A rehabilitation engineering group fits hand aids to people whose fingers no longer close, one wearer at a time. It needs a tendon-driven soft glove for the right hand, with a small drive unit that lies on the table. The index and middle fingers must close against a supported thumb and open again by themselves. Ring and little finger stay bare, and nothing stiff may cross a finger joint. The two fingers must share the pull when one meets the object first. The group's fitters adjust each glove to its wearer, and renew a worn tendon without unpicking a seam. They also study the grip, so tendon tension must be measured at the drive and at the hand.

Use is indoors and dry. The group's bench controller has a stop button, a six-way DIN 41651 motor and encoder connector, and two four-way 2.5 mm connectors to bridge amplifiers.

| Item | Target |
|---|---|
| Volume | 20 sets a year |
| Pull on each finger's tendon, at the drive | 100 N short peak, 45 N held |
| Weight carried | 1 kg per driven finger |
| Tendon travel per finger | at least 110 mm |
| Closing an empty hand | at most 2.5 s |
| Drive unit | at most 135 × 40 × 42 mm |
| Glove, drive and connection | at most 350 g |
| Hand's distance from the drive | up to 400 mm |
| Motor supply | 6 V, at most 3 A |
| Cost to make | at most €4,000 a set |

The maker is a small instrument workshop with machining, sheet work, several kinds of printing and a sewing room. It buys moulding, casting, forging, springs, gears and finishing from regular suppliers.

---

**What the tendon has to do**

I start at the fingertip. One kilogram at the tip of a straight middle finger, 102 mm from the knuckle, is about 1,000 N mm. If the tendon runs up one side of the finger, round the tip and down the other, two strands pull. In guides 11.3 mm from the bone's axis and 55° off the palm side, each strand has a lever of 6.5 mm. That asks for 1,000 / 13 = 77 N a strand, so the 100 N peak leaves something for friction.

Closing the middle finger turns its joints by 220°, or 3.84 rad. Two strands at about 6.2 mm then shorten by 48 mm. The tendon also bows away from the bent joints, so I allow 62 mm. The rest of the 110 mm is for larger hands and for the give of cloth and skin.

**A drive shorter than its own motion**

Winding the finger tendon straight onto a motor spool needs little: two legs at 100 N on a 5 mm drum take 0.55 N m. But a soft glove goes slack whenever the wearer moves, and slack turns climb over each other. I therefore keep the finger tendon off the spool. It passes round pulleys on a slider, and a separate motor cord, kept taut by two light springs, pulls the slider.

Two motors would avoid a differential, but two 22 mm barrels side by side are 44 mm wide, over the 40 mm limit, and the second gearmotor costs money. One tendon serves both fingers instead. From each sheath it rounds a moving pulley, returns to a fixed one and crosses to the other side. If one finger is blocked, the other takes the travel.

The moving pulleys double the motion: 62 mm of slider gives 124 mm per finger. Without them, 110 mm of travel plus a 21.7 mm slider is 132 mm before any wall is added. A motor in line also fails: 58.7 + 62 + 21.7 = 142 mm. The slider rides over the motor.

Four strands put 400 N on the slider. A single cord would carry all of that against its 450 N strength, and need 400 × 2.75 = 1.1 N m. The gearmotor peaks at 0.81. So the cord goes round a pulley on the slider and back to the wall: 200 N, 0.55 N m, about 0.6 with friction. The 69:1 gearmotor holds 0.31 N m continuously, which is 52 N a leg. At 119 rpm, its free speed, the slider moves 17 mm/s. A relaxed hand closes in 31 mm; with the 3.8 mm from home that takes 2.0 s.

The line pulleys are 5 mm steel spindles. Steel rope would tire on that diameter, so tendon and cord are 0.5 mm UHMWPE braid. A moving pulley carries 200 N; its groove sits nearer the lower bearing, which takes 118 N against 120 N static. The cord pulley carries 400 N and gets two bearings at each end.

The slider runs on two 3 mm rods with ball bushes. Cord and tendon pull 0.95 mm apart in height, a pitch of 380 N mm at the peak, so reamed 3.15 mm bores behind the short bushes land on the rods and steady it. The rods also prop the end walls apart. I estimate 290 N in each; a 3 mm rod 105.5 mm long buckles at about 720 N. Steel cups spread its end load on the plastic.

For the tension at the drive, the fixed pulleys sit on a floating seat that pulls a 445 N load cell with two strands, 200 N. They pull 16.4 mm above the cell, so the seat wants to tip with 3,280 N mm. Two pairs of small ball bearings 23.9 mm apart take that with about 68 N each, against 99 N static.

**Holding on to a soft hand**

Each finger has a stretch sleeve, two 15 mm webbing straps with PTFE guide tubes, and a thimble. An elastic line along the back, set to 2 N, opens the finger. A driven opener would need another motor and its price.

At the tip, a bare 1.6 mm tube would cut in, so a stiff cap spreads the 200 N. At the wrist, two sheaths and the tendon's dead end push their anchorage toward the fingers with 300 N. Stitches alone would creep. I use a printed collar round the heel of the hand, which is 67 mm wide at the cuff and 94 mm 30 mm further on, so the collar wedges. The wrist band closes it across the back.

One tendon end ties to a second load cell in a case on the wrist band. The other takes three turns on a bollard outside the cuff and is clamped by a screw. There the fitter sets the length for each wearer.

**Twenty sets a year**

No mould pays at this volume. Frame, slider and seat are milled from clear polycarbonate, which is tough and lets me see how the cord lies. The two pulley cartridges are milled acetal with lift-off lids, so the tendon's middle can be laid in. Spool, pulleys and cups are turned in 303 stainless, and the guide roller in phosphor bronze. Flat strips and the strap hook are laser-cut from 301. The collar, wrist case and tip caps follow the body or need odd pockets, so they are printed in PETG. The collar prints with the hand's axis upright: its layers run round the hand, along the hoop tension. The cloth and leather are cut from flat patterns and sewn.

I buy the gearmotor with encoder, load cells, bearings, bushes, sheaths and tubes. There is no home switch. At power-up, before the cartridges go in, the slider is drawn gently onto its front stop and the encoder is zeroed.

The ribbon is clamped under the floor, and the drive cell's lead is pinched in a notch in the sheath wall. The wrist cell's lead runs along the sheaths.

**Order of work**

Cell and seat go on the rear frame first, then the motor with its plate, spool and cradle. Rods, slider and springs follow, then the spool wall with the cord already led up through it. The glove is sewn complete. The tendon comes last: its middle goes into the cartridges, and a wire leader draws the bare ends through sheaths and glove. Renewing it repeats only that step.

**Against the brief**

- *Volume:* met; no piece needs a mould.
- *100 N peak:* to be tested. The motor has the torque, but I estimate about 40 MPa in the polycarbonate at the tendon slots, against yield at 62. It is for short peaks only, and those corners need inspecting for crazing.
- *45 N held:* the motor's torque covers it at 52 N, but the whole isn't shown. It keeps 40 × 0.45 = 18 MPa in the polycarbonate, so creep and crazing there, and the standing motor's heat, must be worked out before release; comfort over time is to be tested.
- *1 kg per finger:* missed when the load stays at the tip of a straight finger: that needs 77 N a strand, the drive could hold 52, the timer asked for below would leave 45, and sheath friction takes a share. A short lift is to be tested. Before release the group must agree to hang the kilogram at the middle joint, where 9.81 × 48 / 13 = 36 N a strand holds it before friction; the model still has it at the fingertip. A stronger motor would not do: 77 N held keeps 40 × 0.77 = 31 MPa in the polycarbonate and 2 × 77 / 177 = 0.87 MPa on the fingertip, and both are fit for short peaks only.
- *Travel:* met, 124 mm.
- *Closing time:* not shown. It is about 2 s from home at the motor's free speed; 2.5 s needs 34.8 / 2.5 = 13.9 mm/s, 81% of that, so the speed against glove, elastic and sheath drag must be worked out and timed.
- *Drive size:* met, about 121 × 34 × 38 mm over screw heads and cord knot.
- *Mass:* met by estimate at 252 g, perhaps 290 g with the full sheaths; to be weighed.
- *Distance:* met; the sheaths are just under 0.6 m.
- *Supply:* met, 1.8 A at the peak, with the bridge set to 2 A.
- *Connectors:* met, one six-way DIN 41651 plug and two four-way 2.5 mm plugs.
- *Tension at drive and hand, sharing, no stiff piece across a finger joint, tendon renewal without unpicking:* met by the layout, though the hand's cell sees only the middle finger's end of the tendon.
- *Opening by itself:* to be tested against stiff fingers and sheath friction.
- *Supported thumb:* open. It has only a leather sleeve and wrap; if they give under the two fingers' push, they must be stiffened.
- *Cost:* not costed; bought parts and workshop hours must be priced against the €4,000 before release. One motor, elastic opening, no home switch and no moulds serve it.

Some weak spots stay open. At the 2 A limit, with little friction, the slider sees 470 N and the lower pulley bearings 138 N, over their rating, so the controller must stop on the load cell first. The fingertip's skin bears 200 N on 177 mm², 1.1 MPa at the peak, which must be brief. So the group must add a timer to its controller, which isn't in the model yet. It is to start when the drive's load cell passes 2 × 45 = 90 N, and when it runs out the controller is to ease the tendon to the held 45 N, at the hand's load cell too, because sheath friction can keep the fingertip tight after the drive has eased. The timer's length, and how long skin may bear either pull, must be settled with a hand therapist before release. The collar wants a trial on a hand. The wrist case holds its tendon end by stitches alone, so their creep must be measured, and the case tied to the collar if they give. At the very end of the stroke the cord meets the drum about 10° off square, and its lay there is to be proved, as is its life on the 4.3 mm guide roller. There is no brake, so holding a grip draws current.

design.py (build123d, millimetres) builds the pieces and their assembly, and ends with product, the parts list, where each made piece names the folder of its shop programs. Part 1 of 3:

FILE: design.py
"""Tendon-driven soft glove with its slider-tendon linear actuator."""

import functools
import math
from collections import namedtuple

from build123d import *


Bore = namedtuple("Bore", "kind d at along depth through lead", defaults=(False, 0))  # kind: drill, flat, ream, seat or tap
Finger = namedtuple("Finger", "knuckle lengths angles closed straps")
FORE, AFT, LEFT, RIGHT, UP, DOWN = (1, 0, 0), (-1, 0, 0), (0, 1, 0), (0, -1, 0), (0, 0, 1), (0, 0, -1)
SIDES = (-1, 1)
ON_END = (Align.CENTER, Align.CENTER, Align.MIN)
PITCH = {2: 0.4, 2.5: 0.45, 3: 0.5}  # ISO metric coarse
DRILL_POINT = 118
REAM_STOCK = 0.4  # on the diameter
REAM_SHORT = 0.55  # a reamer stops this far above its pilot's end
LEAD_IN, BUSH_LEAD = 0.3, 0.2
JOURNAL_GRIP, SEAT_GRIP = 0.008, 0.03  # interference in a bearing's bore (m5), and in a plastic seat
SLIP, RUNNING_PLAY = 0.02, 0.05
PIN_D, DOWEL_L, DOWEL_ROOM = 2, 10, 0.5  # ISO 8734, m6: tight in a hole reamed to size

# Frame: x from the sheath wall's outer face, z from the table
LENGTH, WIDTH, HEIGHT = 112.9, 34, 35
HALF = WIDTH / 2
SHEATH_WALL, SEAT_TOP, TOP_ROUND = 5, 33.2, 1.5
FLOOR_TOP, LEDGE_END = 7.5, 10
ROOT_GROOVE_D = 4  # a round groove across the ledge gives the sheath wall's root its radius
CRADLE_START, CRADLE_END, CRADLE_TOP, CRADLE_R = 36.3, 96.2, 13.6, 11.1
GROOVE_X, GROOVE_Z, GROOVE_H, GROOVE_DEPTH = (41, 81.5), 8.6, 3, 3.5
PLATE_T = 4
PLATE_END = CRADLE_END + PLATE_T
UPRIGHT_START, UPRIGHT_CHAMFER, TAIL_CHAMFER = 105, 1.2, 0.6
WELL_W, WELL_FLOOR, WELL_R = 19.6, 4.4, 3.2  # room for the spool's hub and the motor screws
NOTCH_Y, NOTCH_FLOOR, NOTCH_R = (-0.3, 4.9), 25.1, 0.5
DROP_X, DROP_Y, DROP_D, DROP_MOUTH_TOP = 108.8, 2.7, 3, 17.5  # the cord drops to the drum through a hole, which leaves both faces of the wall whole
FRAME_SCREW_Y, FRAME_SCREW_Z, FRAME_SCREW_L = 13.8, (3.6, 10), 20  # ISO 4762 M2.5
WALL_SCREW_SEAT, REAR_SCREW_SEAT = 107, 23
DOWEL_Y, DOWEL_Z = 9.5, 2.2  # two at each end of the cradle line the frame up
RIBBON_PITCH, RIBBON_T = 1.27, 0.9  # flat cable, 28 AWG
RIBBON_W, RIBBON_ROOF = 9, 4.6  # open below, so that the ribbon goes in with its plug on
CLAMP_X, CLAMP_Y, CLAMP_W, CLAMP_T, CLAMP_SEAT = 19, 7, 6, 2.5, 3.4  # the ribbon's strain relief, where the floor bends least
CLAMP_RIB, RIBBON_SQUEEZE = (1.5, 8.4), 0.2  # with the clamp screwed solid, its rib bites this far into the jacket
LEAD_Y, LEAD_NOTCH_Y, LEAD_GRIP = 14, 12.7, 2  # pinches a load cell's lead by a tenth, and goes no deeper than the lead lies

# Gearmotor and spool
MOTOR_D, MOTOR_L, MOTOR_Z = 22, 58.7, 11.7
GEARHEAD_L, GEAR_SEAM, ENCODER_L, SEAM = 33, 18.8, 3.5, 0.25
PILOT_D, PILOT_L, MOTOR_PCD, MOTOR_THREAD = 10, 1.5, 17, 5
SHAFT_D, SHAFT_L, SHAFT_FLAT = 4, 6.7, 1.5  # ordered to this length
SPOOL_X, SPOOL_ANGLE = 98, -60
HUB_D, HUB_L, HUB_BORE_L, SET_SCREW_AT = 8, 5.7, 5.1, 3.9
CORD_D = TENDON_D = 0.5  # UHMWPE braid, 450 N; the flexor is silver-grey braid, which bears the 5 mm pulleys
DRUM_D, SPARE_TURNS = 5, 2.5  # plain and polished; the spare turns lie against the hub
CORD_HOLE_D, CORD_HOLE_AT = 0.8, HUB_L + 0.6  # the cord is knotted behind it
LAY_MARGIN = 0.7  # a slant hole leads the cord to the drum's outer end, so that the 7.2 working turns start under the roller and each is drawn against the last
SPOOL_ROOM_D = 9.5
SPOOL_BEARING, BEARING_PROUD = (4, 9, 2.5), 0.6  # 684 open: bore, outside, width; it floats in the wall
HUB_BEARING = (7, 11, 2.5)  # MR117 open; it keeps the cord's side pull off the gearhead

# Guide roller and the cord's dead end
ROLLER_X, ROLLER_Z, ROLLER_D, ROLLER_L = 106.9, 27.8, 4.3, 5
LINER_D, LINER_GRIP = 3.5, 0.02  # the roller's dry bush, ISO 3547
PIN_L, PIN_START = 16, -6
PLUG_X, PLUG_Z, PLUG_SEAT_D, PLUG_GRIP, PLUG_L, PLUG_BORE = 107.4, 28.3, 3.5, 0.04, 7, 1.6  # its bore takes a puller screw
ANCHOR_SCREWS = [(109.6, -6.2), (109.6, -12.4)]
RETURN_HOLE, RETURN_HOLE_D = (-2, 30), 1.2  # y, z
POST, POST_SEAT_D = (111.8, -2.9, 30.3), 2.1  # a loose toggle: the cord is tied to it in the hand and draws it into an open seat, 15 MPa at 200 N
POST_ROOM_D, POST_ROOM_L, POST_TURNS = 3.6, 3.2, 3

# Rods, springs, slider and seat
ROD_D, ROD_Y, ROD_Z, ROD_START, ROD_L = 3, 12.8, 20.5, 3.5, 105.5  # the rods are also the struts between the walls, 290 N each
CUP_D, CUP_L, CUP_FLOOR, CUP_EDGE = 5, 3, 1, 0.1  # steel cups spread that to 16 MPa on the plastic
SHIM_D, SHIM_T = 4.8, 0.5  # picked or lapped so that the walls nip the rods
ROD_END = ROD_START + ROD_L
BUSH_D, BUSH_L = 7, 10  # LM3 ball bush
BUSH_GRIP = 0.02  # a light press, reamed H6: the PC round the oiled bushes is thin
STEADY_D = 3.15  # the rods' bores behind the bushes run clear when idle; under load they keep the slider from cocking in its bushes
SPRING_D, SPRING_WIRE, SPRING_COILS = 3, 0.24, 96  # music wire, close-wound, 0.017 N/mm
SPRING_FREE, SPRING_WOUND_IN = 23.7, 0.15  # between the screws; initial tension, N
SPRING_EYE, SPRING_EYE_ROOT = 2.2, 0.8  # bore of the reduced eyes, and the radius on which they leave the coils
SPRING_Z, SPRING_BORE = 24.6, 3.4
SPRING_PIN_X, FLANK_HOLES, SPRING_PIN_L = 2.5, (26.8, 30.2, 33.6), 8  # the springs hang on the last hole; the other two stay empty
SPRING_START = SPRING_PIN_X + 1
SPRING_L = FLANK_HOLES[-1] - 1 - SPRING_START
CARRIAGE_BOTTOM = 15.8
SLIDER_START, SLIDER_END, SLIDER_TOP, ARCH_R = 24.6, 46.3, 34.3, 11.5
CORD_PULLEY_X, CORD_PULLEY_L, CORD_MOUTH = 40.9, 9.2, (7.5, 1.5)  # on two bearings at each end
CORD_Z = SLIDER_TOP - CORD_PULLEY_L / 2
SEAT_START, SEAT_END = 6, 20.3
FOOT_END, FOOT_W, FOOT_BOTTOM = 11, 2, 10.3
TRAY_X, TRAY_W, TRAY_Z, TRAY_CHAMFER = (11, 30), 27, (8.2, 16.5), 3
TRAY_ROOM_END, TRAY_ROOM_R, TRAY_PLAY = 35.5, 2.5, 0.5  # under the slider
SEAT_BEARING = (2, 6, 2.3)  # 692 open, 99 N static; four take the seat's tipping moment with 68 N each
TRACK_L, TRACK_W, TRACK_T, TRACK_R = 4.5, 10.8, 0.5, 1.5  # hard strips for them to roll on
TRACK_RECESS = (TRACK_L + 0.4, TRACK_W + 0.4)
TONGUE_END, TONGUE_W, TONGUE_Z, TONGUE_ROOT = 11.8, 5.4, (20.7, 26.2), 1  # on the sheath wall
REAR_WHEEL, FRONT_WHEEL = (8.8, 4, 23.2), (32.7, 8.75, 10.7)  # x, y to either side, z
TONGUE_ROOM_END, TONGUE_ROOM_R = 13.5, 2.6
HORN_END, HORN_TOP, HORN_GAP, WHEEL_SLOT = 35.5, 14.5, 8, 3
SHOULDER_D, SHOULDER_L, SHOULDER_HEAD, STUD_L = 4, 6, (7, 3), 5  # the tray screw pulls the cell without clamping it
STROKE, FROM_HOME = 62, 3.8  # the controller stops 0.5 short of the seat and of the spool wall
CLOSING = 31  # of slider travel closes an empty hand

# Load cell: miniature S-beam with M3 at both ends
CELL_L, CELL_W, CELL_T, CELL_R, CELL_THREAD = 19, 16.5, 6.7, 1.6, 5.5
CELL_Z, CELL_PLAY, CELL_LEAD_AT, LEAD_D = 13.15, 0.3, 3.5, 2.2
LEDGE_TOP, CELL_ROOF = CELL_Z - CELL_T / 2, CELL_Z + CELL_T / 2 + 0.5
BUTTON_HEAD = 1.65
CELL_SCREW_SINK = 1.5

# Cartridges: x from the pulleys toward the nose
PULLEY_D, PULLEY_Y, PULLEY_RIM_D, PULLEY_RIM, PULLEY_GROOVE = 5, 5, 5.9, 0.25, 0.7
TENDON_AT, PULLEY_NECK_D = 2.85, 4  # the groove's height; the working strands pass the idlers' necks above it, 0.25 clear of rim and lid
PULLEY_BEARING = (5, 8, 2)  # MR85 open, 120 N static. 100 N a tendon leg puts 100 N on each of the cord pulley's, and 118 N at most on the others
PULLEY_SEAT_D = PULLEY_BEARING[1] - SEAT_GRIP
RING_RELIEF_D, RING_RELIEF = 7.2, 0.4  # frees the inner rings from the pockets' floors
CART_W, CART_T, LID_T, CART_PLAY = 28.5, 6.5, 2, 0.1
CART_BACK, CART_SHOULDER, CART_NOSE, NOSE_W = -5.3, 4.6, 7.2, 18
CART_CHAMFER, CART_R, NOOK_R = 2.5, 1.6, 0.8
SILL_H = 1.8  # a sill under the nose joins the pocket's lips and takes the lower bearings' pull
POCKET_ROOT, KEY_PLAY = 0.5, 0.6  # sill and lips stand on a radius; the key only guides, and stays clear under load
KEY_W, KEY_DEPTH, RELIEF_R, TAIL_W, TAIL_L = 2.2, 1.6, 5, 11, 1.6
CHAMBER_D, CHANNEL_W, CHANNEL_OFFSET, CHANNEL_FLOOR = 6.8, 1.5, 2.45, 1.8
LID_SCREWS = [(1.7, side * 11.5) for side in SIDES]
LID_SCREW_HEAD, LID_SCREW_L = 3.6, 6  # ISO 7046 M2
BODY_T = CART_T - LID_T
MOVING_X, FIXED_X = SLIDER_START + CART_NOSE, SEAT_END - CART_NOSE
MOVING = Location((MOVING_X, 0, SLIDER_TOP - CART_T), (0, 0, 180))
FIXED = Location((FIXED_X, 0, SEAT_TOP - CART_T))

# Sheaths and their holder
SHEATH_D, SHEATH_Y, SHEATH_Z, SHEATH_LEAD, COIL_PITCH = 3, 2.25, 30.7, 36, 0.8
SHEATH_BORE = 2
SLOT_MOUTH_Y, SLOT_MOUTH_W, SLOT_MOUTH_L = 2.8, 3, 2.5
STOP_W, STOP_H, STOP_T, STOP_R, STOP_SLOT = 10, 5, 0.5, 1.5, 0.8  # coils and liners butt on this steel plate, not on the sheath wall
FERRULE_D, FERRULE_L, FERRULE_FLOOR = 4, 6, 0.5  # caps on the coils' other ends spread 100 N to 10 MPa on the anchor
SHEATH_SCREW_L = 4  # ISO 4026 M2
TUBE_D, TUBE_BORE = 1.6, 0.8  # PTFE
HOLDER_T, HOLDER_W, HOLDER_BOTTOM, HOLDER_CHAMFER = 4, 21.6, 20, 1.5
HOLDER_SCREW_Y, HOLDER_SCREW_Z = 6.5, 26.5
SHEATH_LOOPS = {  # 0.6 m, for the arm's reach; they come back along the forearm
    "Index": [(-110, 3, 14), (-190, 3, 3), (-250, 13, 2), (-268, 42, 2), (-250, 71, 2), (-190, 82, 6), (-100, 83, 33)],
    "Middle": [(-110, -1.5, 14), (-190, -1.5, 3), (-253, 9.5, 2), (-272.5, 42, 2), (-253, 74.5, 2), (-190, 86.5, 5), (-100, 86, 29)],
}

# Hand: x from the cuff to the fingers, y toward the palm, z toward the thumb
HAND = Location((-14, 74.8, 2.1)) * Rot(0, 0, 7) * Rot(18, 0, 0)
CLOTH, BAND_T, STRAP_W = 1, 1.5, 15
CUFF_X, THUMB_X, PALM_END = 0, 44, 60.5
HEEL = (  # x, then the skin's outline (y, z) from the little finger's edge over palm, thumb and back
    (-15, ((6, 8), (17, 13), (24, 25), (26, 38), (26, 46), (25, 53), (22, 60), (17, 68), (9, 72), (1, 72), (-7, 67), (-12, 60), (-15, 50), (-15, 40), (-13, 26), (-6, 13))),
    (0, ((7, 8), (17, 13), (23, 25), (25, 38), (25, 47), (25, 55), (24, 63), (19, 70), (10, 75), (1, 74), (-7, 69), (-12, 61), (-15, 51), (-15, 40), (-12, 26), (-5, 13))),
    (15, ((6, 6), (16, 12), (21, 25), (22, 39), (23, 51), (26, 60), (27, 70), (23.5, 80), (13, 85.5), (1.5, 82), (-6.5, 74.5), (-13, 65), (-15, 54), (-16, 41), (-14, 26), (-7, 12))),
    (30, ((4, 4), (14, 10), (18, 25), (17, 41), (19, 56), (23, 68), (29, 79), (28, 91), (15, 98), (2, 92), (-6, 81), (-13, 70), (-16, 57), (-17, 42), (-15, 26), (-8, 10))),
    (THUMB_X, ((1, 3), (12, 9), (15, 24), (14, 42), (15, 60), (17, 76), (29, 85), (31, 101), (17, 109), (4, 99), (-3, 84), (-12, 73), (-16, 58), (-17, 42), (-15, 25), (-10, 9))),
)
PALM = (
    (THUMB_X, ((1, 3), (12, 9), (15, 22), (14.5, 34), (14, 46), (15, 58), (14, 67), (9, 74), (0, 78), (-9, 76), (-13.5, 68), (-16, 57), (-17, 45), (-16, 33), (-14, 20), (-10, 9))),
    (57, ((0, 2), (11, 7), (13, 21), (12, 34), (11, 46), (12, 58), (15, 68), (14, 76), (3, 82), (-8, 78), (-14, 68), (-16.5, 57), (-18, 45), (-17, 33), (-15, 20), (-11, 8))),
    (70, ((1, 1), (14, 6), (13, 21), (9, 34), (8, 46), (9, 59), (10.5, 69), (7.5, 77), (-2, 80.5), (-10.5, 77), (-14, 68), (-16.5, 57), (-18.5, 45), (-18, 33), (-16, 20), (-11, 7))),
    (85, ((10, 1), (21, 9), (13, 21), (6, 34), (5.5, 46), (8, 59), (11.5, 69), (8, 77), (0, 80), (-7.5, 77), (-11, 68), (-13.5, 57), (-16, 45), (-15, 33), (-13, 20), (-6, 7))),
)
COLLAR_BULGE = (  # the anchor's collar is so much thicker at each point of each row, where its boss bends it
    *[(0.2, 0.8, 1, 1, 1, 1, 0.7, 0.2) + (0,) * 8] * 3,
    (0.2, 0.8, 0.8, 0.2, 0.2) + (0,) * 11,
    (0,) * 16,
)
COLLAR_ROOM = (  # cover and band stand so far off each point of each row, over the anchor's collar
    *[(1.7, 1.7, 1.7, 1.7, 1.7, 1.7, 1.7, 1.7, 1.7, 1.7, 1.7, 0.9, 0, 0, 0, 1.2)] * 3,
    (1.5, 1.6, 1.7, 1.7, 1.7, 1.7, 1.7, 1.5, 1.5, 1.5, 1.3, 0, 0, 0, 0, 1),
    (0,) * 16,
)
COVER_ROOM = (2, ((4.1, 4.9, 4.5, 3), (4.1, 4.9, 4.5, 3), (3.1, 4.7, 3.9, 2.1), (0.3, 2, 2.1, 2.2), (1, 3, 3.4, 3.4)))  # and further over boss and tubes: first point, lifts in each row
STRAP_ROOM = (10, ((-1.6,) * 3,) * 4)  # for the extensor guides
THUMB = ((THUMB_X, 17.5, 94, 15.5, 15.5), (55, 20, 96, 15, 14.5), (66, 23.5, 97, 12, 11.5), (78, 28, 97.5, 9.5, 9), (90, 30, 97, 8.5, 8))  # x, y, z, half sizes
THUMB_TIP = (THUMB[-1], (93, 32, 97, 7, 7), (96, 34, 97, 6, 6.2), (99, 36.5, 97, 4.2, 4.6), (100.5, 38, 97, 2, 2.2))
WRAP_AT, WRAP_SLANT, WRAP_W = (60, 22, 97), 24, 13
BAND_X, BAND_ROLL, BAND_EDGE = (0, 31), 51, 47  # its ends lie on a plane, rolled about x
PULL_TAB_X, PULL_TAB_SPAN = (2, 18), (39.5, 45.5)
EXTENSOR_TAB_W, EXTENSOR_TAB_SPAN = 7, (27, 52)
COVER_ROLL, COVER_EDGE = 15, 11  # the leather leaves the back of the hand free
SPARE_TUBE_AT, SPARE_TUBE_L = (0.5, 70, 100), 3
WELT_D, THUMB_SEAM_X = 1, 73.5
HAND_STRAP_X = 47.5
STRAP_GAP_EDGE, STRAP_TAB_EDGE = 64.5, 1
HOOK_AT, HOOK_YAW = (58.7, -8.7, 82.3), -8
HOOK_L, HOOK_T, EYE_BAR, EYE_SLOT, HOOK_BAR, HOOK_SLOT, HOOK_BARB = 22.4, 1.2, 2, 3.2, 3.3, 4.2, (2.4, 5.2)
EYE_Y, HOOK_Y = EYE_BAR + EYE_SLOT, -HOOK_SLOT - (EYE_BAR + HOOK_BAR) / 2  # the bars that the loops go round
LOOP_X = (-6, -10.4)  # where the loops start on them
LOOP_R, LOOP_LEG, LOOP_DROOP = 1.6, 11, (44, 25)
HOOK = Location(HOOK_AT) * Rot(90 - BAND_ROLL, 0, 0) * Rot(0, 0, HOOK_YAW)

INDEX = Finger((70, -3, 69), (42, 27, 24), (12, 20, 10), (62, 85, 55), (18, 6))
MIDDLE = Finger((70, -8, 45.5), (48, 29, 25), (9, 35, 11), (70, 90, 60), (22, 7))
FINGERS = {"Index": INDEX, "Middle": MIDDLE}
JOINT_RANGE = (90, 100, 70)
FINGER_R = (9.5, 8.5, 7.5)
JOINT_PLAY = 0.05
SEAM_AT = 7.5  # the sleeves' seams lie under the straps and the thimble
THIMBLE_START, THIMBLE_OPEN = 7, 0.5  # from the centre of the fingertip; beyond it the tip tube lies bare on its cap
CAP_T, CAP_SKIRT, CAP_RIB_W = 1, 3.2, 3.6  # a stiff cap under the tip tube spreads its 200 N to 1.1 MPa on the skin
THIMBLE_CRIMP_X = -4.5  # the extensor ends here
GUIDE_ANGLES = (55, 180, 305)  # from the palm side: flexor, extensor, flexor
LAP_ANGLES, LAP_GAP = (120, 240), 0.05  # a strap's ends overlap by 24 or more on the back of the finger and are box-stitched
RING_FINGER = ((PALM_END, -4, 24, 9), (74, -4, 24, 9), (88, -3, 24, 9), (102, 1, 24, 8.8), (115, 8, 24, 8.8), (124, 19, 24, 8.2), (131, 30, 24, 7.8), (136, 41, 24, 7))
LITTLE_FINGER = ((PALM_END, 3, 9.5, 6.5), (71, 5.5, 9.5, 7), (83, 10, 9.5, 7.5), (94, 17, 9, 7.5), (102, 27, 9, 7), (107, 37, 9, 6.7), (110, 46, 9, 6.2))

# Fittings on the glove lie on a ray from (x, CORE_Y, z): bearing 0 is the palm, 180 the back
CORE_Y = 3
COVER_SEAM = [(0.5, 70, 84), (8, 70, 86), (13, 70, 83), (19, 70, 76), (23, 70, 68), (30, 70, 59)]
CUFF_TAB, CUFF_TAB_AT = (13, 21), (0.5, 42, 180)
ANCHOR_AT = (6, 41, 0)
ANCHOR_L, ANCHOR_T, ANCHOR_BOSS, SOCKET_Z = 10, 1.6, (23.4, 6.9), 3.7
COLLAR = ((1.5, 2.9), (20, 2.9), (20, 6), (33, 32), (33, 68), (20, 78), (20, 92), (1.5, 92))  # x, z of its outline, seen from the palm
COLLAR_GAP, COLLAR_R = (16, 66), 5  # it is open between these heights on the back of the hand, where the wrist band closes it
STITCHES = [(x, z, bearing) for x in (5, 16) for z, bearing in ((25, 0), (62, 0), (65, 60), (65, 110), (65, 160), (20, -70), (20, -150))] + [(29, 34, 0), (29, 66, 0)]
BOLLARD_AT, BOLLARD_D, BOLLARD_H, BOLLARD_LIP = (-6, -4.3), 7, ANCHOR_BOSS[1], 0.8  # outside the cuff; the flexor's length is set here
BOLLARD_TAB, BOLLARD_TURNS, SPARE_TAIL = (9.6, 2.8), 3, 25  # the tail lets out the 14 that fingers need to go quite straight
BRACE_W, BRIDGE_T, RIB_L = 5, 1.5, 13  # a bridge props the bollard's head on the boss, and a rib props the boss on the collar
SOCKET_Y = {"Index": 2.7, "Middle": 8.3, "Anchor": BOLLARD_AT[1] - (BOLLARD_D + TENDON_D) / 2}  # two sheaths and the flexor's dead end
INSERT_D, INSERT_L, SEW_HOLE = 3, 4, 1.6
PALM_GUIDES = {
    "Index": [(20, 41, 0), (29, 47.5, 0), (37, 54.5, 0), (43, 58, 0)],
    "Middle": [(20, 35.5, 0), (29, 42.5, 0), (37, 50, 0), (43, 54, 0)],
    "Anchor": [(20, 52, 0), (29, 59.5, 0), (37, 67, 0), (43, 71, 0)],
}
PALM_GUIDE_LIFT = (2.8, 2.1, 1.5, 1)  # off the lining: over the collar, then down to the hand strap's level
SENSOR_GUIDE = [(43, 36, 0), (35, 35, 0), (28, 32, 0), (20, 23, 0), (17, 42, -64), (17, 42, -78), (17, 42, -90)]
STRANDS_Z = {"Index": {"inner": 59.5, "outer": 72}, "Middle": {"inner": 55, "outer": 36}}  # the flexor's guides on the hand strap
HEM_X = 84.5
CRIMP_W, CRIMP_T, CRIMP_L = 3, 1.4, 4
BEDDED = 0.1  # stitches draw a fitting into the cloth
EXTENSOR_D, EXTENSOR_START = 0.7, (33.5, 71, 180)
OVER_BACK = {"Index": [(43.5, 66, 180)], "Middle": [(39.5, 63, 180), (43.5, 55, 180)]}
BACK_GUIDES = {"Index": [(48, 64, 180), (55, 63, 180), (62, 64, 180)], "Middle": [(48, 50, 180), (55, 47, 180), (62, 45.5, 180)]}
OVER_KNUCKLES = {"Index": [(70, 65.5, 180), (73, 66, 180), (HEM_X, 68.5, 180)], "Middle": [(70, 45.5, 180), (73, 45.5, 180), (HEM_X, 45.5, 180)]}
GUSSET_HAND, GUSSET_THUMB = ((-9, 77.2), (4, 78.5), (15.5, 68)), ((1, 94), (5.8, 82.3), (17.5, 77.5))  # arcs through y, z

# Wrist load cell case: x down the cell, z away from the wrist
CASE_L, CASE_W, CASE_T, CASE_FLOOR, CASE_END, CASE_LIP = 30.3, 25, 9, 1.6, 2.5, 1.2
CASE_AT, CASE_RISE = (17, 42, 231), 19.5
CASE_AXIS = CASE_FLOOR + CELL_PLAY + CELL_T / 2
CELL_END = CASE_END + CELL_L
STUD_HEX, STUD_EYE_D, STUD_EYE_AT = (4, 3.4), 1.2, 1.5  # the flexor is tied to this eye stud
SADDLE_X, SADDLE_R, SADDLE_ANGLE, SADDLE_W = 27.5, 7, 62, 5  # turns the flexor onto the cell's axis
CASE_STITCHES = (5.5, CASE_W / 2, 4, 2)  # spacings and counts of the holes

# Plugs for the bench controller
RIBBON_PLUG, RIBBON_PLUG_AT = (11, 12.2, 6), (-62, -4, 0)  # DIN 41651, six ways
CELL_PLUG, CELL_PLUGS = (8, 12.3, 5.7), [Pos(-66, 26, 0), Pos(-115, 22, 0) * Rot(0, 0, 180)]  # JST XH, four ways


def on(at, along):
    """The place whose z axis starts at a point and runs along a direction."""
    return Plane(at, z_dir=along).location


def block(x, y, z, mode=Mode.ADD):
    with Locations((x[0], y[0], z[0])):
        Box(x[1] - x[0], y[1] - y[0], z[1] - z[0], align=Align.MIN, mode=mode)


def across(width):
    return -width / 2, width / 2


def pilot(hole):
    """Diameter and depth of the drill that opens a hole."""
    if hole.kind == "tap":
        return hole.d - PITCH[hole.d], hole.depth + 2 * PITCH[hole.d] * (not hole.through)
    if hole.kind == "ream":
        return round(hole.d - REAM_STOCK, 1), hole.depth + REAM_SHORT * (not hole.through)
    return hole.d, hole.depth


def point_length(d):
    return d / 2 / math.tan(math.radians(DRILL_POINT / 2))


def cut_bores(holes):
    for hole in holes:
        d, depth = pilot(hole)
        with Locations(on(hole.at, hole.along)):
            Cylinder(hole.d / 2, hole.depth, align=ON_END, mode=Mode.SUBTRACT)
            if depth > hole.depth:
                Cylinder(d / 2, depth, align=ON_END, mode=Mode.SUBTRACT)
            if hole.lead:
                Cone(hole.d / 2 + hole.lead, hole.d / 4, hole.d / 4 + hole.lead, align=ON_END, mode=Mode.SUBTRACT)
            if hole.kind in ("drill", "tap") and not hole.through:
                with Locations((0, 0, depth)):
                    Cone(d / 2, 0, point_length(d), align=ON_END, mode=Mode.SUBTRACT)


def turned(profile):
    """A solid of revolution about z from (radius, z) corners."""
    with BuildPart() as piece:
        with BuildSketch(Plane.XZ):
            Polygon(*profile, align=None)
        revolve(axis=Axis.Z)
    return piece.part


MOTOR_SCREWS = [(MOTOR_PCD / 2 * math.sin(math.radians(a)), MOTOR_Z + MOTOR_PCD / 2 * math.cos(math.radians(a))) for a in (0, 120, 240)]
WALL_SCREWS = [(side * FRAME_SCREW_Y, z) for side in SIDES for z in FRAME_SCREW_Z]
REAR_SCREWS = [(side * FRAME_SCREW_Y, FRAME_SCREW_Z[0]) for side in SIDES]
RODS = [(side * ROD_Y, ROD_Z) for side in SIDES]
SPRINGS = [(side * ROD_Y, SPRING_Z) for side in SIDES]
HOLDER_SCREWS = [(side * HOLDER_SCREW_Y, HOLDER_SCREW_Z) for side in SIDES]

DOWELS = [(side * DOWEL_Y, DOWEL_Z) for side in SIDES]
REAR_DOWEL_IN, FRONT_DOWEL_IN = DOWEL_L / 2, (DOWEL_L - PLATE_T) / 2
REAR_WHEELS, FRONT_WHEELS = ([(x, side * y, z) for side in SIDES] for x, y, z in (REAR_WHEEL, FRONT_WHEEL))
AXLES = [(REAR_WHEEL[0], 0, REAR_WHEEL[2]), *FRONT_WHEELS]
TRACKS = [(x, y, z - SEAT_BEARING[1] / 2 - TRACK_T) for x, y, z in AXLES]

CLAMP_SCREWS = [(CLAMP_X, side * CLAMP_Y) for side in SIDES]
REAR_FRAME_BORES = [
    *[Bore("tap", 2, (*at, CLAMP_SEAT), UP, FLOOR_TOP - CLAMP_SEAT, True) for at in CLAMP_SCREWS],
    *[Bore("flat", CUP_D, (SHEATH_WALL, *at), AFT, SHEATH_WALL - ROD_START + CUP_FLOOR) for at in RODS],
    *[Bore("ream", PIN_D + SLIP, (CRADLE_START, *at), AFT, REAR_DOWEL_IN + DOWEL_ROOM, False, LEAD_IN) for at in DOWELS],
    Bore("ream", PIN_D + SLIP, (REAR_WHEEL[0], TONGUE_W / 2, REAR_WHEEL[2]), RIGHT, TONGUE_W, True),
    *[Bore("flat", 4.8, (0, *at), FORE, REAR_SCREW_SEAT) for at in REAR_SCREWS],
    *[Bore("drill", 2.7, (CRADLE_START, *at), AFT, CRADLE_START - REAR_SCREW_SEAT, True) for at in REAR_SCREWS],
    *[Bore("drill", SPRING_BORE, (0, *at), FORE, SHEATH_WALL, True) for at in SPRINGS],
    *[Bore("tap", 2, (0, *at), FORE, SHEATH_WALL, True) for at in HOLDER_SCREWS],
    *[Bore("tap", 2, (SPRING_PIN_X, side * HALF, SPRING_Z), (0, -side, 0), SPRING_PIN_L + 0.7) for side in SIDES],
    Bore("flat", 6, (0, 0, CELL_Z), FORE, CELL_SCREW_SINK),
    Bore("drill", 3.4, (0, 0, CELL_Z), FORE, SHEATH_WALL, True),
]
ROOT_BORES = [Bore("drill", ROOT_GROOVE_D, (SHEATH_WALL + ROOT_GROOVE_D / 2, side * HALF, LEDGE_TOP), (0, -side, 0), HALF, True) for side in SIDES]


def round_top(piece):
    fillet(piece.edges().filter_by(Axis.X).group_by(Axis.Z)[-1], TOP_ROUND)


def make_rear_frame():
    with BuildPart() as frame:
        block((0, CRADLE_START), across(WIDTH), (0, FLOOR_TOP))
        block((0, LEDGE_END), across(WIDTH), (0, LEDGE_TOP))  # keeps the load cell from turning
        block((0, SHEATH_WALL), across(WIDTH), (0, SEAT_TOP))
        round_top(frame)
        block((SHEATH_WALL, TONGUE_END), across(TONGUE_W), TONGUE_Z)
        fillet([edge for edge in frame.edges(Select.LAST) if abs(edge.center().X - SHEATH_WALL) < 0.01], TONGUE_ROOT)
        with BuildSketch(Plane.XY.offset(TRACKS[1][2])):  # recesses for the front tracks
            with Locations(*[track[:2] for track in TRACKS[1:]]):
                RectangleRounded(*TRACK_RECESS, TRACK_R)
        extrude(amount=TRACK_T, mode=Mode.SUBTRACT)
        block((0, CRADLE_START), across(RIBBON_W), (0, RIBBON_ROOF), Mode.SUBTRACT)
        with BuildSketch():  # recess for the ribbon clamp
            SlotCenterPoint((CLAMP_X, 0), CLAMP_SCREWS[0], CLAMP_W)
        extrude(amount=CLAMP_SEAT, mode=Mode.SUBTRACT)
        with BuildSketch(Plane.YZ):  # notch for the load cell's lead
            with Locations((HALF, CELL_Z)):
                SlotOverall(2 * (HALF - LEAD_NOTCH_Y), LEAD_GRIP)
        extrude(amount=SHEATH_WALL, mode=Mode.SUBTRACT)
        with BuildSketch(Plane.YZ):  # the tendon lifts out of these
            for side in SIDES:
                SlotCenterPoint((side * SHEATH_Y, SEAT_TOP), (side * SHEATH_Y, SHEATH_Z), CHANNEL_W)
        extrude(amount=SHEATH_WALL, mode=Mode.SUBTRACT)
        with BuildSketch(Plane.YZ.offset(SHEATH_WALL)):  # they widen toward the seat
            for side in SIDES:
                SlotCenterPoint((side * SLOT_MOUTH_Y, SEAT_TOP), (side * SLOT_MOUTH_Y, SHEATH_Z), SLOT_MOUTH_W)
        extrude(amount=-SLOT_MOUTH_L, mode=Mode.SUBTRACT)
        cut_bores(REAR_FRAME_BORES + ROOT_BORES)
    return frame.part


COUNTERSINK = (LID_SCREW_HEAD - 2.2) / 2
CLAMP_BORES = [Bore("drill", 2.2, (*at, CLAMP_SEAT - CLAMP_T), UP, CLAMP_T, True, COUNTERSINK) for at in CLAMP_SCREWS]


def make_ribbon_clamp():
    with BuildPart() as clamp:
        with BuildSketch(Plane.XY.offset(CLAMP_SEAT - CLAMP_T)):
            SlotCenterPoint((CLAMP_X, 0), CLAMP_SCREWS[0], CLAMP_W - 4 * CART_PLAY)
        extrude(amount=CLAMP_T)
        with Locations((CLAMP_X, 0, CLAMP_SEAT)):
            Box(*CLAMP_RIB, RIBBON_ROOF - RIBBON_T + RIBBON_SQUEEZE - CLAMP_SEAT, align=ON_END)
        cut_bores(CLAMP_BORES)
    return clamp.part


CRADLE_BORES = [
    *[Bore("tap", 2.5, (CRADLE_END, *at), AFT, 10.2) for at in WALL_SCREWS],
    *[Bore("tap", 2.5, (CRADLE_START, *at), FORE, 8) for at in REAR_SCREWS],
    *[Bore("ream", PIN_D, (CRADLE_END, *at), AFT, FRONT_DOWEL_IN, False, LEAD_IN) for at in DOWELS],
    *[Bore("ream", PIN_D, (CRADLE_START, *at), FORE, REAR_DOWEL_IN, False, LEAD_IN) for at in DOWELS],
]


def make_cradle():
    with BuildPart() as cradle:
        with BuildSketch(Plane.YZ.offset(CRADLE_START)):
            Rectangle(WIDTH, CRADLE_TOP, align=(Align.CENTER, Align.MIN))
            with Locations((0, MOTOR_Z)):
                Circle(CRADLE_R, mode=Mode.SUBTRACT)
                Rectangle(2 * CRADLE_R, CRADLE_R, align=(Align.CENTER, Align.MIN), mode=Mode.SUBTRACT)
        extrude(amount=CRADLE_END - CRADLE_START)
        with BuildSketch(Plane.XZ.offset(HALF), Plane.XZ.offset(-HALF)):
            with Locations((sum(GROOVE_X) / 2, GROOVE_Z)):
                SlotOverall(GROOVE_X[1] - GROOVE_X[0], GROOVE_H)  # round ends
        extrude(amount=GROOVE_DEPTH, both=True, mode=Mode.SUBTRACT)
        cut_bores(CRADLE_BORES)
    return cradle.part


MOTOR_PLATE_BORES = [
    *[Bore("drill", 2.7, (PLATE_END, *at), AFT, PLATE_T, True) for at in WALL_SCREWS],
    *[Bore("drill", 2.2, (PLATE_END, *at), AFT, PLATE_T, True) for at in MOTOR_SCREWS],
    *[Bore("ream", PIN_D + SLIP, (PLATE_END, *at), AFT, PLATE_T, True) for at in DOWELS],
    Bore("seat", PILOT_D, (PLATE_END, 0, MOTOR_Z), AFT, PLATE_T, True),
    Bore("seat", HUB_BEARING[1] + SLIP / 2, (PLATE_END, 0, MOTOR_Z), AFT, HUB_BEARING[2], False, LEAD_IN),
]


def make_motor_plate():
    with BuildPart() as plate:
        with BuildSketch(Plane.YZ.offset(CRADLE_END)) as outline:
            Rectangle(WIDTH, CRADLE_TOP, align=(Align.CENTER, Align.MIN))
            with Locations((0, MOTOR_Z)):
                Circle(MOTOR_D / 2)
            fillet([v for v in outline.vertices() if abs(v.X) < HALF - 1 and abs(v.Y - CRADLE_TOP) < 0.01], 1.6)
        extrude(amount=PLATE_T)
        cut_bores(MOTOR_PLATE_BORES)
    return plate.part


SPOOL_ROOM_END = LENGTH + BEARING_PROUD - SPOOL_BEARING[2] - BUSH_LEAD  # its cone leads the bearing in
SPOOL_WALL_BORES = [
    *[Bore("flat", 4.8, (LENGTH, *at), AFT, LENGTH - WALL_SCREW_SEAT) for at in WALL_SCREWS],
    *[Bore("drill", 2.7, (LENGTH, *at), AFT, LENGTH - PLATE_END, True) for at in WALL_SCREWS],
    *[Bore("ream", PIN_D + SLIP, (PLATE_END, *at), FORE, FRONT_DOWEL_IN + DOWEL_ROOM, False, LEAD_IN) for at in DOWELS],
    Bore("drill", SPOOL_ROOM_D, (UPRIGHT_START, 0, MOTOR_Z), FORE, SPOOL_ROOM_END - UPRIGHT_START),
    Bore("seat", SPOOL_BEARING[1] + SLIP / 2, (SPOOL_ROOM_END, 0, MOTOR_Z), FORE, LENGTH - SPOOL_ROOM_END, True),
    Bore("flat", POST_ROOM_D, (LENGTH, *POST[1:]), AFT, POST_ROOM_L, False, LEAD_IN),
    Bore("drill", RETURN_HOLE_D, (LENGTH - POST_ROOM_L, *RETURN_HOLE), AFT, LENGTH - POST_ROOM_L - UPRIGHT_START, True),
    Bore("drill", DROP_D, (DROP_X, DROP_Y, NOTCH_FLOOR), DOWN, NOTCH_FLOOR - MOTOR_Z - DROP_D / 2, True),
    *[Bore("flat", CUP_D, (UPRIGHT_START, *at), FORE, ROD_END + CUP_FLOOR + SHIM_T - UPRIGHT_START, False, LEAD_IN) for at in RODS],
    Bore("ream", PLUG_SEAT_D, (PLUG_X, HALF, PLUG_Z), RIGHT, PLUG_L, False, BUSH_LEAD),
    *[Bore("tap", 2, (*at, HEIGHT), DOWN, 6.5) for at in ANCHOR_SCREWS],
]
PIN_BORES = [Bore("drill", PIN_D, (ROLLER_X, HALF - PLUG_L, ROLLER_Z), RIGHT, HALF - PLUG_L - PIN_START)]


def make_spool_wall():
    with BuildPart() as seat:  # for the cord post
        with BuildSketch(Plane.YZ.offset(POST[0] - PIN_D / 2)):
            SlotCenterPoint((POST[1], HEIGHT), (POST[1], HEIGHT - DOWEL_L), POST_SEAT_D)
        extrude(amount=2 * PIN_D)
        fillet(seat.edges().group_by(Axis.X)[0], PIN_D / 2)
    with BuildPart() as wall:
        block((UPRIGHT_START, LENGTH), across(WIDTH), (0, HEIGHT))
        chamfer(wall.edges().filter_by(Axis.X).group_by(Axis.Z)[-1], UPRIGHT_CHAMFER)
        chamfer(wall.edges().filter_by(Axis.Y).group_by(Axis.Z)[-1].sort_by(Axis.X)[-1], TAIL_CHAMFER)  # the cord's tail goes over this edge
        with BuildSketch(Plane.YZ.offset(PLATE_END)):  # foot
            Rectangle(WIDTH, CRADLE_TOP, align=(Align.CENTER, Align.MIN))
            with Locations((0, WELL_FLOOR)):
                RectangleRounded(WELL_W, HEIGHT, WELL_R, align=(Align.CENTER, Align.MIN), mode=Mode.SUBTRACT)
        extrude(amount=UPRIGHT_START - PLATE_END)
        with BuildSketch(Plane.YZ.offset(UPRIGHT_START)):  # the roller's notch
            with Locations((NOTCH_Y[0], NOTCH_FLOOR)):
                RectangleRounded(NOTCH_Y[1] - NOTCH_Y[0], HEIGHT, NOTCH_R, align=Align.MIN)
        extrude(amount=LENGTH - UPRIGHT_START, mode=Mode.SUBTRACT)
        with BuildSketch(Plane.YZ.offset(UPRIGHT_START)):  # room for the cord to swing along the drum
            SlotCenterPoint((DROP_Y, MOTOR_Z + (DROP_MOUTH_TOP - MOTOR_Z) / 2), (DROP_Y, DROP_MOUTH_TOP), DROP_D)
        extrude(amount=DROP_X - UPRIGHT_START, mode=Mode.SUBTRACT)
        add(seat.part, mode=Mode.SUBTRACT)
        cut_bores(SPOOL_WALL_BORES + PIN_BORES)
    return wall.part


def cartridge_sole(fixed):
    """Plan of a cartridge without nose and tail."""
    with BuildSketch() as plan:
        with Locations((CART_BACK, 0)):
            Rectangle(CART_SHOULDER - CART_BACK, CART_W, align=(Align.MIN, Align.CENTER))
        chamfer(plan.vertices().group_by(Axis.X)[0], CART_CHAMFER)
        if not fixed:
            with Locations(Pos(MOVING_X - CORD_PULLEY_X, 0) * Rot(0, 0, 180)):
                Circle(RELIEF_R, mode=Mode.SUBTRACT)
        fillet(plan.vertices(), CART_R)
    return plan.sketch


def cartridge_outline(fixed, reach=0):
    """Plan of a cartridge; with reach, nose and tail run out through the pocket's walls."""
    with BuildSketch() as plan:
        add(cartridge_sole(fixed))
        Rectangle(CART_NOSE + reach, NOSE_W, align=(Align.MIN, Align.CENTER))
        nooks = [(CART_SHOULDER, NOSE_W / 2)]
        if fixed:
            Rectangle(TAIL_L + reach - CART_BACK, TAIL_W, align=(Align.MAX, Align.CENTER))
            nooks.append((CART_BACK, TAIL_W / 2))
        fillet([v for v in plan.vertices() if any(math.dist((v.X, abs(v.Y)), nook) < 0.01 for nook in nooks)], NOOK_R)
        with Locations((CART_NOSE + reach, 0)):
            SlotOverall(2 * (KEY_DEPTH + (reach or KEY_PLAY)), KEY_W, mode=Mode.SUBTRACT)
        if reach:
            offset(amount=CART_PLAY, kind=Kind.INTERSECTION)
    return plan.sketch


def cartridge_pocket(fixed):
    with BuildPart() as pocket:
        with BuildSketch():
            add(cartridge_sole(fixed))
            offset(amount=CART_PLAY)
        extrude(amount=SILL_H)
        fillet(pocket.edges().group_by(Axis.Z)[0], POCKET_ROOT)
        extrude(Pos(0, 0, SILL_H) * cartridge_outline(fixed, 2), CART_T, UP)
    return pocket.part


SLIDER_BORES = [
    *[Bore("ream", BUSH_D - BUSH_GRIP, (SLIDER_END, *at), AFT, BUSH_L, False, 0.2) for at in RODS],
    *[Bore("flat", SPRING_BORE, (SLIDER_START, *at), FORE, FLANK_HOLES[-1] + 1.3 - SLIDER_START) for at in SPRINGS],
    *[Bore("tap", 2, (x, side * HALF, SPRING_Z), (0, -side, 0), SPRING_PIN_L + 0.7) for x in FLANK_HOLES for side in SIDES],
    *[Bore("flat", RING_RELIEF_D, (MOVING_X, side * PULLEY_Y, SLIDER_TOP - CART_T), DOWN, RING_RELIEF) for side in SIDES],
    Bore("drill", RING_RELIEF_D, (CORD_PULLEY_X, 0, SLIDER_TOP), DOWN, SLIDER_TOP - ROD_Z, True),  # for an anvil under the inner rings, and to knock them out
    Bore("seat", PULLEY_SEAT_D, (CORD_PULLEY_X, 0, SLIDER_TOP), DOWN, CORD_PULLEY_L, False, 0.2),
]
STEADY_BORES = [Bore("ream", STEADY_D, (SLIDER_START, *at), FORE, SLIDER_END - SLIDER_START - BUSH_L, True, LEAD_IN) for at in RODS]

def make_slider():
    with BuildPart() as slider:
        block((SLIDER_START, SLIDER_END), across(WIDTH), (CARRIAGE_BOTTOM, SLIDER_TOP))
        round_top(slider)
        with Locations(on((SLIDER_START, 0, MOTOR_Z), FORE)):  # arch over the motor
            Cylinder(ARCH_R, SLIDER_END - SLIDER_START, align=ON_END, mode=Mode.SUBTRACT)
        with BuildSketch():  # room for the seat's tray
            with Locations((TRAY_ROOM_END, 0)):
                RectangleRounded(TRAY_ROOM_END, TRAY_W + 2 * TRAY_PLAY, TRAY_ROOM_R, align=(Align.MAX, Align.CENTER))
        extrude(amount=TRAY_Z[1] + TRAY_PLAY, mode=Mode.SUBTRACT)
        add(MOVING * cartridge_pocket(False), mode=Mode.SUBTRACT)
        with BuildSketch(Plane.YZ.offset(CORD_PULLEY_X)):
            with Locations((0, CORD_Z)):
                SlotOverall(*CORD_MOUTH)
        extrude(amount=SLIDER_END - CORD_PULLEY_X, mode=Mode.SUBTRACT)
        cut_bores(SLIDER_BORES + STEADY_BORES)
    return slider.part


SEAT_BORES = [
    *[Bore("flat", RING_RELIEF_D, (FIXED_X, side * PULLEY_Y, SEAT_TOP - CART_T), DOWN, RING_RELIEF) for side in SIDES],
    *[Bore("drill", SPRING_BORE, (SEAT_END, *at), AFT, SEAT_END - SEAT_START, True) for at in RODS],
    *[Bore("drill", SPRING_D + 0.2, (SEAT_END, *at), AFT, SEAT_END - SEAT_START, True, BUSH_LEAD) for at in SPRINGS],
    *[Bore("ream", PIN_D + SLIP, (FRONT_WHEEL[0], side * TRAY_W / 2, FRONT_WHEEL[2]), (0, -side, 0), (TRAY_W - HORN_GAP) / 2, True) for side in SIDES],
    Bore("drill", SHOULDER_D + 0.4, (TRAY_X[1], 0, CELL_Z), AFT, SHOULDER_L, True),
]


def make_seat():
    """Its tray reaches round the load cell and pulls on the far end. It rolls on ball bearings, held down behind and borne up in front."""
    with BuildPart() as seat:
        block((SEAT_START, SEAT_END), across(WIDTH), (CARRIAGE_BOTTOM, SEAT_TOP))
        round_top(seat)
        with Locations(*[(0, side * (HALF - FOOT_W / 2)) for side in SIDES]):
            block((SEAT_START, FOOT_END), across(FOOT_W), (FOOT_BOTTOM, CARRIAGE_BOTTOM))
        with BuildSketch(Plane.XY.offset(TRAY_Z[0])) as tray:
            with Locations((TRAY_X[0], 0)):
                Rectangle(TRAY_X[1] - TRAY_X[0], TRAY_W, align=(Align.MIN, Align.CENTER))
            chamfer(tray.vertices().group_by(Axis.X)[0], TRAY_CHAMFER)
        extrude(amount=TRAY_Z[1] - TRAY_Z[0])
        block((TRAY_X[1], HORN_END), across(TRAY_W), (TRAY_Z[0], HORN_TOP))
        block((TRAY_X[1], HORN_END), across(HORN_GAP), TRAY_Z, Mode.SUBTRACT)
        with BuildSketch():  # room for the load cell and the front bearings
            with Locations((SHEATH_WALL + CELL_L + CELL_PLAY, 0)):
                RectangleRounded(2 * CELL_L, CELL_W + 2 * CELL_PLAY, CELL_R, align=(Align.MAX, Align.CENTER))
            for _, y, _ in FRONT_WHEELS:
                SlotCenterPoint((HORN_END, y), (TRAY_X[1], y), WHEEL_SLOT)
        extrude(amount=CELL_ROOF, mode=Mode.SUBTRACT)
        with BuildSketch(Plane.XY.offset(TRACKS[0][2])):  # room for the tongue and the rear bearings
            with Locations((TONGUE_ROOM_END, 0)):
                RectangleRounded(TONGUE_ROOM_END, TAIL_W + 2 * CART_PLAY, TONGUE_ROOM_R, align=(Align.MAX, Align.CENTER))
        extrude(amount=SEAT_TOP, mode=Mode.SUBTRACT)
        add(FIXED * cartridge_pocket(True), mode=Mode.SUBTRACT)
        cut_bores(SEAT_BORES)
    return seat.part


def make_seat_track():
    with BuildPart() as track:
        with BuildSketch():
            RectangleRounded(TRACK_L, TRACK_W, TRACK_R)
        extrude(amount=TRACK_T)
    return track.part


BODY_BORES = [
    *[Bore("drill", CHAMBER_D, (0, side * PULLEY_Y, 0), UP, BODY_T, True) for side in SIDES],
    *[Bore("seat", PULLEY_SEAT_D, (0, side * PULLEY_Y, 0), UP, PULLEY_BEARING[2], False, 0.2) for side in SIDES],
    *[Bore("tap", 2, (*at, 0), UP, BODY_T, True) for at in LID_SCREWS],
]
LID_BORES = [
    *[Bore("ream", PULLEY_SEAT_D, (0, side * PULLEY_Y, CART_T), DOWN, LID_T, True, 0.2) for side in SIDES],
    *[Bore("drill", 2.2, (*at, CART_T), DOWN, LID_T, True, COUNTERSINK) for at in LID_SCREWS],
]


def channels(fixed):
    """Centre lines of a cartridge's tendon channels."""
    inner, outer, mouth = PULLEY_Y - CHANNEL_OFFSET, PULLEY_Y + CHANNEL_OFFSET, CART_NOSE + CHANNEL_W
    runs = [((mouth, side * outer), (0, side * outer)) for side in SIDES]
    runs += [((mouth, side * inner), (-mouth * fixed, side * inner)) for side in SIDES]
    return runs + [((-CHANNEL_OFFSET, -PULLEY_Y), (-CHANNEL_OFFSET, PULLEY_Y))] * fixed


def cartridge_body(fixed):
    with BuildPart() as body:
        extrude(cartridge_sole(fixed), SILL_H + CART_PLAY, UP)
        chamfer(body.edges().group_by(Axis.Z)[0], LEAD_IN)
        extrude(Pos(0, 0, BODY_T) * cartridge_outline(fixed), BODY_T - SILL_H - CART_PLAY, DOWN)
        with BuildSketch(Plane.XY.offset(CHANNEL_FLOOR)):
            for start, end in channels(fixed):
                SlotCenterPoint((Vector(start) + Vector(end)) / 2, end, CHANNEL_W)
        extrude(amount=BODY_T, mode=Mode.SUBTRACT)
        cut_bores(BODY_BORES)
    return body.part


def cartridge_lid(fixed):
    with BuildPart() as lid:
        extrude(Pos(0, 0, BODY_T) * cartridge_outline(fixed), LID_T, UP)
        cut_bores(LID_BORES)
    return lid.part


def make_moving_cartridge():
    return cartridge_body(False)


def make_fixed_cartridge():
    return cartridge_body(True)


def make_moving_lid():
    return cartridge_lid(False)


def make_fixed_lid():
    return cartridge_lid(True)


HOLDER_BORES = [
    *[Bore("tap", 2, (-HOLDER_T / 2, side * SHEATH_Y, HOLDER_BOTTOM), UP, SHEATH_Z - HOLDER_BOTTOM - 0.8, True) for side in SIDES],
    *[Bore("drill", SHEATH_D, (-HOLDER_T, side * SHEATH_Y, SHEATH_Z), FORE, HOLDER_T, True, LEAD_IN) for side in SIDES],
    *[Bore("drill", 2.2, (-HOLDER_T, *at), FORE, HOLDER_T, True) for at in HOLDER_SCREWS],
]


def make_sheath_holder():
    with BuildPart() as holder:
        block((-HOLDER_T, 0), across(HOLDER_W), (HOLDER_BOTTOM, SEAT_TOP))
        chamfer(holder.edges().filter_by(Axis.Z).group_by(Axis.X)[0], HOLDER_CHAMFER)
        with Locations(*[(-HOLDER_T / 2, side * SHEATH_Y, SHEATH_Z) for side in SIDES]):  # the tendon lifts out of these
            Box(HOLDER_T, CHANNEL_W, SEAT_TOP, align=ON_END, mode=Mode.SUBTRACT)
        with BuildSketch(Plane.YZ):  # recess for the sheath stop
            with Locations((0, SEAT_TOP)):
                RectangleRounded(STOP_W + 4 * CART_PLAY, 2 * STOP_H, STOP_R)
        extrude(amount=-STOP_T, mode=Mode.SUBTRACT)
        cut_bores(HOLDER_BORES)
    return holder.part


def make_sheath_stop():
    """Its top edge is y = 0."""
    with BuildPart() as stop:
        with BuildSketch() as plan:
            Rectangle(STOP_W, STOP_H, align=(Align.CENTER, Align.MAX))
            fillet(plan.vertices().group_by(Axis.Y)[0], STOP_R)
            for side in SIDES:
                SlotCenterPoint((side * SHEATH_Y, 0), (side * SHEATH_Y, SHEATH_Z - SEAT_TOP), STOP_SLOT, mode=Mode.SUBTRACT)
        extrude(amount=STOP_T)
    return stop.part


SPOOL_L = LENGTH + BEARING_PROUD - SPOOL_X
JOURNAL_START = SPOOL_L - SPOOL_BEARING[2]
SLANT_START, LAY_START = Vector(-DRUM_D / 2, 0, CORD_HOLE_AT + SPARE_TURNS * CORD_D), Vector(DRUM_D / 2, 0, JOURNAL_START - LAY_MARGIN)
SLANT = (LAY_START - SLANT_START).normalized()
SPOOL_BORES = [
    Bore("tap", 2.5, (HUB_D / 2, 0, SET_SCREW_AT), AFT, HUB_D / 2, True),
    Bore("drill", CORD_HOLE_D, (DRUM_D / 2, 0, CORD_HOLE_AT), AFT, DRUM_D, True),
    *[Bore("drill", CORD_HOLE_D, end - way * CORD_HOLE_D / 2, way, (LAY_START - SLANT_START).length / 2 + CORD_HOLE_D, True)
      for end, way in ((SLANT_START, SLANT), (LAY_START, -SLANT))],  # the slant hole is drilled from both ends
]


def make_spool():
    hub, drum = HUB_D / 2, DRUM_D / 2
    neck, journal = ((bearing[0] + JOURNAL_GRIP) / 2 for bearing in (HUB_BEARING, SPOOL_BEARING))
    with BuildPart() as spool:
        add(turned([(0, HUB_BORE_L), (SHAFT_D / 2, HUB_BORE_L), (SHAFT_D / 2, LEAD_IN), (SHAFT_D / 2 + LEAD_IN, 0),
                    (neck - LEAD_IN, 0), (neck, LEAD_IN), (neck, HUB_BEARING[2]), (hub, HUB_BEARING[2]), (hub, HUB_L), (drum, HUB_L), (drum, JOURNAL_START),
                    (journal, JOURNAL_START), (journal, SPOOL_L - LEAD_IN), (journal - LEAD_IN, SPOOL_L), (0, SPOOL_L)]))
        cut_bores(SPOOL_BORES)
    return spool.part


def spindle(length, journal, groove):
    """A pulley between two journals; what is left above its upper rim is a neck."""
    r, rim, root, neck = (PULLEY_D + JOURNAL_GRIP) / 2, PULLEY_RIM_D / 2, PULLEY_D / 2, PULLEY_NECK_D / 2
    low, high, top = groove - PULLEY_GROOVE / 2, groove + PULLEY_GROOVE / 2, groove + PULLEY_GROOVE / 2 + PULLEY_RIM
    necked = [(neck, top), (neck, length - journal)] * (length - journal - top > PULLEY_RIM)
    return turned([(0, 0), (r - LEAD_IN, 0), (r, LEAD_IN), (r, journal), (rim, journal), (rim, low), (root, low), (root, high), (rim, high), (rim, top),
                   *necked, (r, length - journal), (r, length - LEAD_IN), (r - LEAD_IN, length), (0, length)])


PULLEY, CORD_PULLEY = (CART_T, PULLEY_BEARING[2], TENDON_AT), (CORD_PULLEY_L, 2 * PULLEY_BEARING[2], CORD_PULLEY_L / 2)  # length, journal, groove


def make_pulley():
    return spindle(*PULLEY)


def make_cord_pulley():
    return spindle(*CORD_PULLEY)


def bush(outside, bore, length):
    """Chamfered at the end that goes in first."""
    return turned([(bore / 2, 0), (outside / 2, 0), (outside / 2, length - BUSH_LEAD), (outside / 2 - BUSH_LEAD, length), (bore / 2, length)])


ROLLER = (ROLLER_D, LINER_D, ROLLER_L)  # outside, bore, length
PLUG = (PLUG_SEAT_D + PLUG_GRIP, PLUG_BORE, PLUG_L)


def make_guide_roller():
    return bush(*ROLLER)


def make_roller_plug():
    return bush(*PLUG)


def make_roller_bush():
    return bush(LINER_D + LINER_GRIP, PIN_D + RUNNING_PLAY, ROLLER_L)


def pin(d, length):
    with BuildPart() as piece:
        Cylinder(d / 2, length, align=ON_END)
        chamfer(piece.edges().filter_by(GeomType.CIRCLE), BUSH_LEAD)
    return piece.part


def make_guide_rod():
    return pin(ROD_D, ROD_L)


def make_rod_cup():
    r, bore = (CUP_D - RUNNING_PLAY) / 2, (ROD_D + RUNNING_PLAY) / 2
    return turned([(0, 0), (r - CUP_EDGE, 0), (r, CUP_EDGE), (r, CUP_L - CUP_EDGE), (r - CUP_EDGE, CUP_L),
                   (bore + BUSH_LEAD, CUP_L), (bore, CUP_L - BUSH_LEAD), (bore, CUP_FLOOR), (0, CUP_FLOOR)])


def make_rod_shim():
    with BuildPart() as shim:
        Cylinder(SHIM_D / 2, SHIM_T, align=ON_END)
    return shim.part


def tube(outside, bore, length):
    with BuildPart() as piece:
        Cylinder(outside / 2, length, align=ON_END)
        Cylinder(bore / 2, length, align=ON_END, mode=Mode.SUBTRACT)
    return piece.part


def make_return_spring():
    return tube(SPRING_D, SPRING_D - 2 * SPRING_WIRE, SPRING_L)


def motor_can(front, rear):
    """A length of the gearmotor's barrel; the mounting face is z = 0."""
    with BuildPart() as can:
        with Locations((0, 0, -rear)):
            Cylinder(MOTOR_D / 2, rear - front, align=ON_END)
        chamfer(can.edges().filter_by(GeomType.CIRCLE), SEAM)
    return can.part


def make_gearhead():
    with BuildPart() as gearhead:
        add([motor_can(0, GEAR_SEAM), motor_can(GEAR_SEAM, GEARHEAD_L)])
        Cylinder(PILOT_D / 2 - 0.01, PILOT_L, align=ON_END)
        Hole(SHAFT_D / 2 + 0.02, SHAFT_L)
        with PolarLocations(MOTOR_PCD / 2, 3):
            Hole(1, MOTOR_THREAD)
    return gearhead.part


def make_motor():
    return motor_can(GEARHEAD_L, MOTOR_L - ENCODER_L)


def make_encoder():
    return motor_can(MOTOR_L - ENCODER_L, MOTOR_L)


def make_gearmotor_shaft():
    with BuildPart() as shaft:
        Cylinder(SHAFT_D / 2 - 0.005, 2 * SHAFT_L)
        chamfer(shaft.edges().sort_by(Axis.Z)[-1], LEAD_IN)
        block((SHAFT_FLAT, SHAFT_D), across(SHAFT_D), (PILOT_L + 1, SHAFT_L), Mode.SUBTRACT)
    return shaft.part


def make_load_cell():
    """Its load axis is x; the lead leaves the fixed end on +y."""
    with BuildPart() as cell:
        with BuildSketch():
            RectangleRounded(CELL_L, CELL_W, CELL_R, align=(Align.MIN, Align.CENTER))
        extrude(amount=CELL_T / 2, both=True)
        block((3, CELL_L - 3), across(CELL_W - 2), (CELL_T / 2 - 0.2, CELL_T), Mode.SUBTRACT)  # the gauges' cover
        cut_bores([Bore("flat", 3, (0, 0, 0), FORE, CELL_THREAD), Bore("flat", 3, (CELL_L, 0, 0), AFT, CELL_THREAD)])
    return cell.part


def make_inner_ring(bore, outside, width):
    section, pitch = (outside - bore) / 2, (outside + bore) / 4
    with BuildPart() as ring:
        add(tube(bore + 0.6 * section, bore, width))
        with Locations((0, 0, width / 2)), PolarLocations(pitch, 8, 22.5):
            Sphere(0.3 * section)
    return ring.part


def make_outer_ring(bore, outside, width):
    section, pitch = (outside - bore) / 2, (outside + bore) / 4
    with BuildPart() as ring:
        add(tube(outside, outside - 0.6 * section, width))
        with Locations((0, 0, width / 2)):
            Torus(pitch, 0.3 * section + 0.02, mode=Mode.SUBTRACT)
    return ring.part


def make_ball_bush():
    with BuildPart() as bush:
        add(tube(BUSH_D, ROD_D + 0.04, BUSH_L))
        chamfer(bush.edges().filter_by(GeomType.CIRCLE).sort_by(SortBy.RADIUS)[-2:], 0.15)
        with Locations((0, 0, 0), (0, 0, BUSH_L)):  # end seals
            Cylinder(2.7, 0.4, mode=Mode.SUBTRACT)
    return bush.part


def hex_socket(top, flats, depth):
    with BuildSketch(Plane.XY.offset(top)) as socket:
        RegularPolygon(flats / 2, 6, major_radius=False)
    extrude(socket.sketch, depth, DOWN, mode=Mode.SUBTRACT)


def shank(d, length):
    return [(0, -length), (0.38 * d, -length), (d / 2, 0.12 * d - length)]
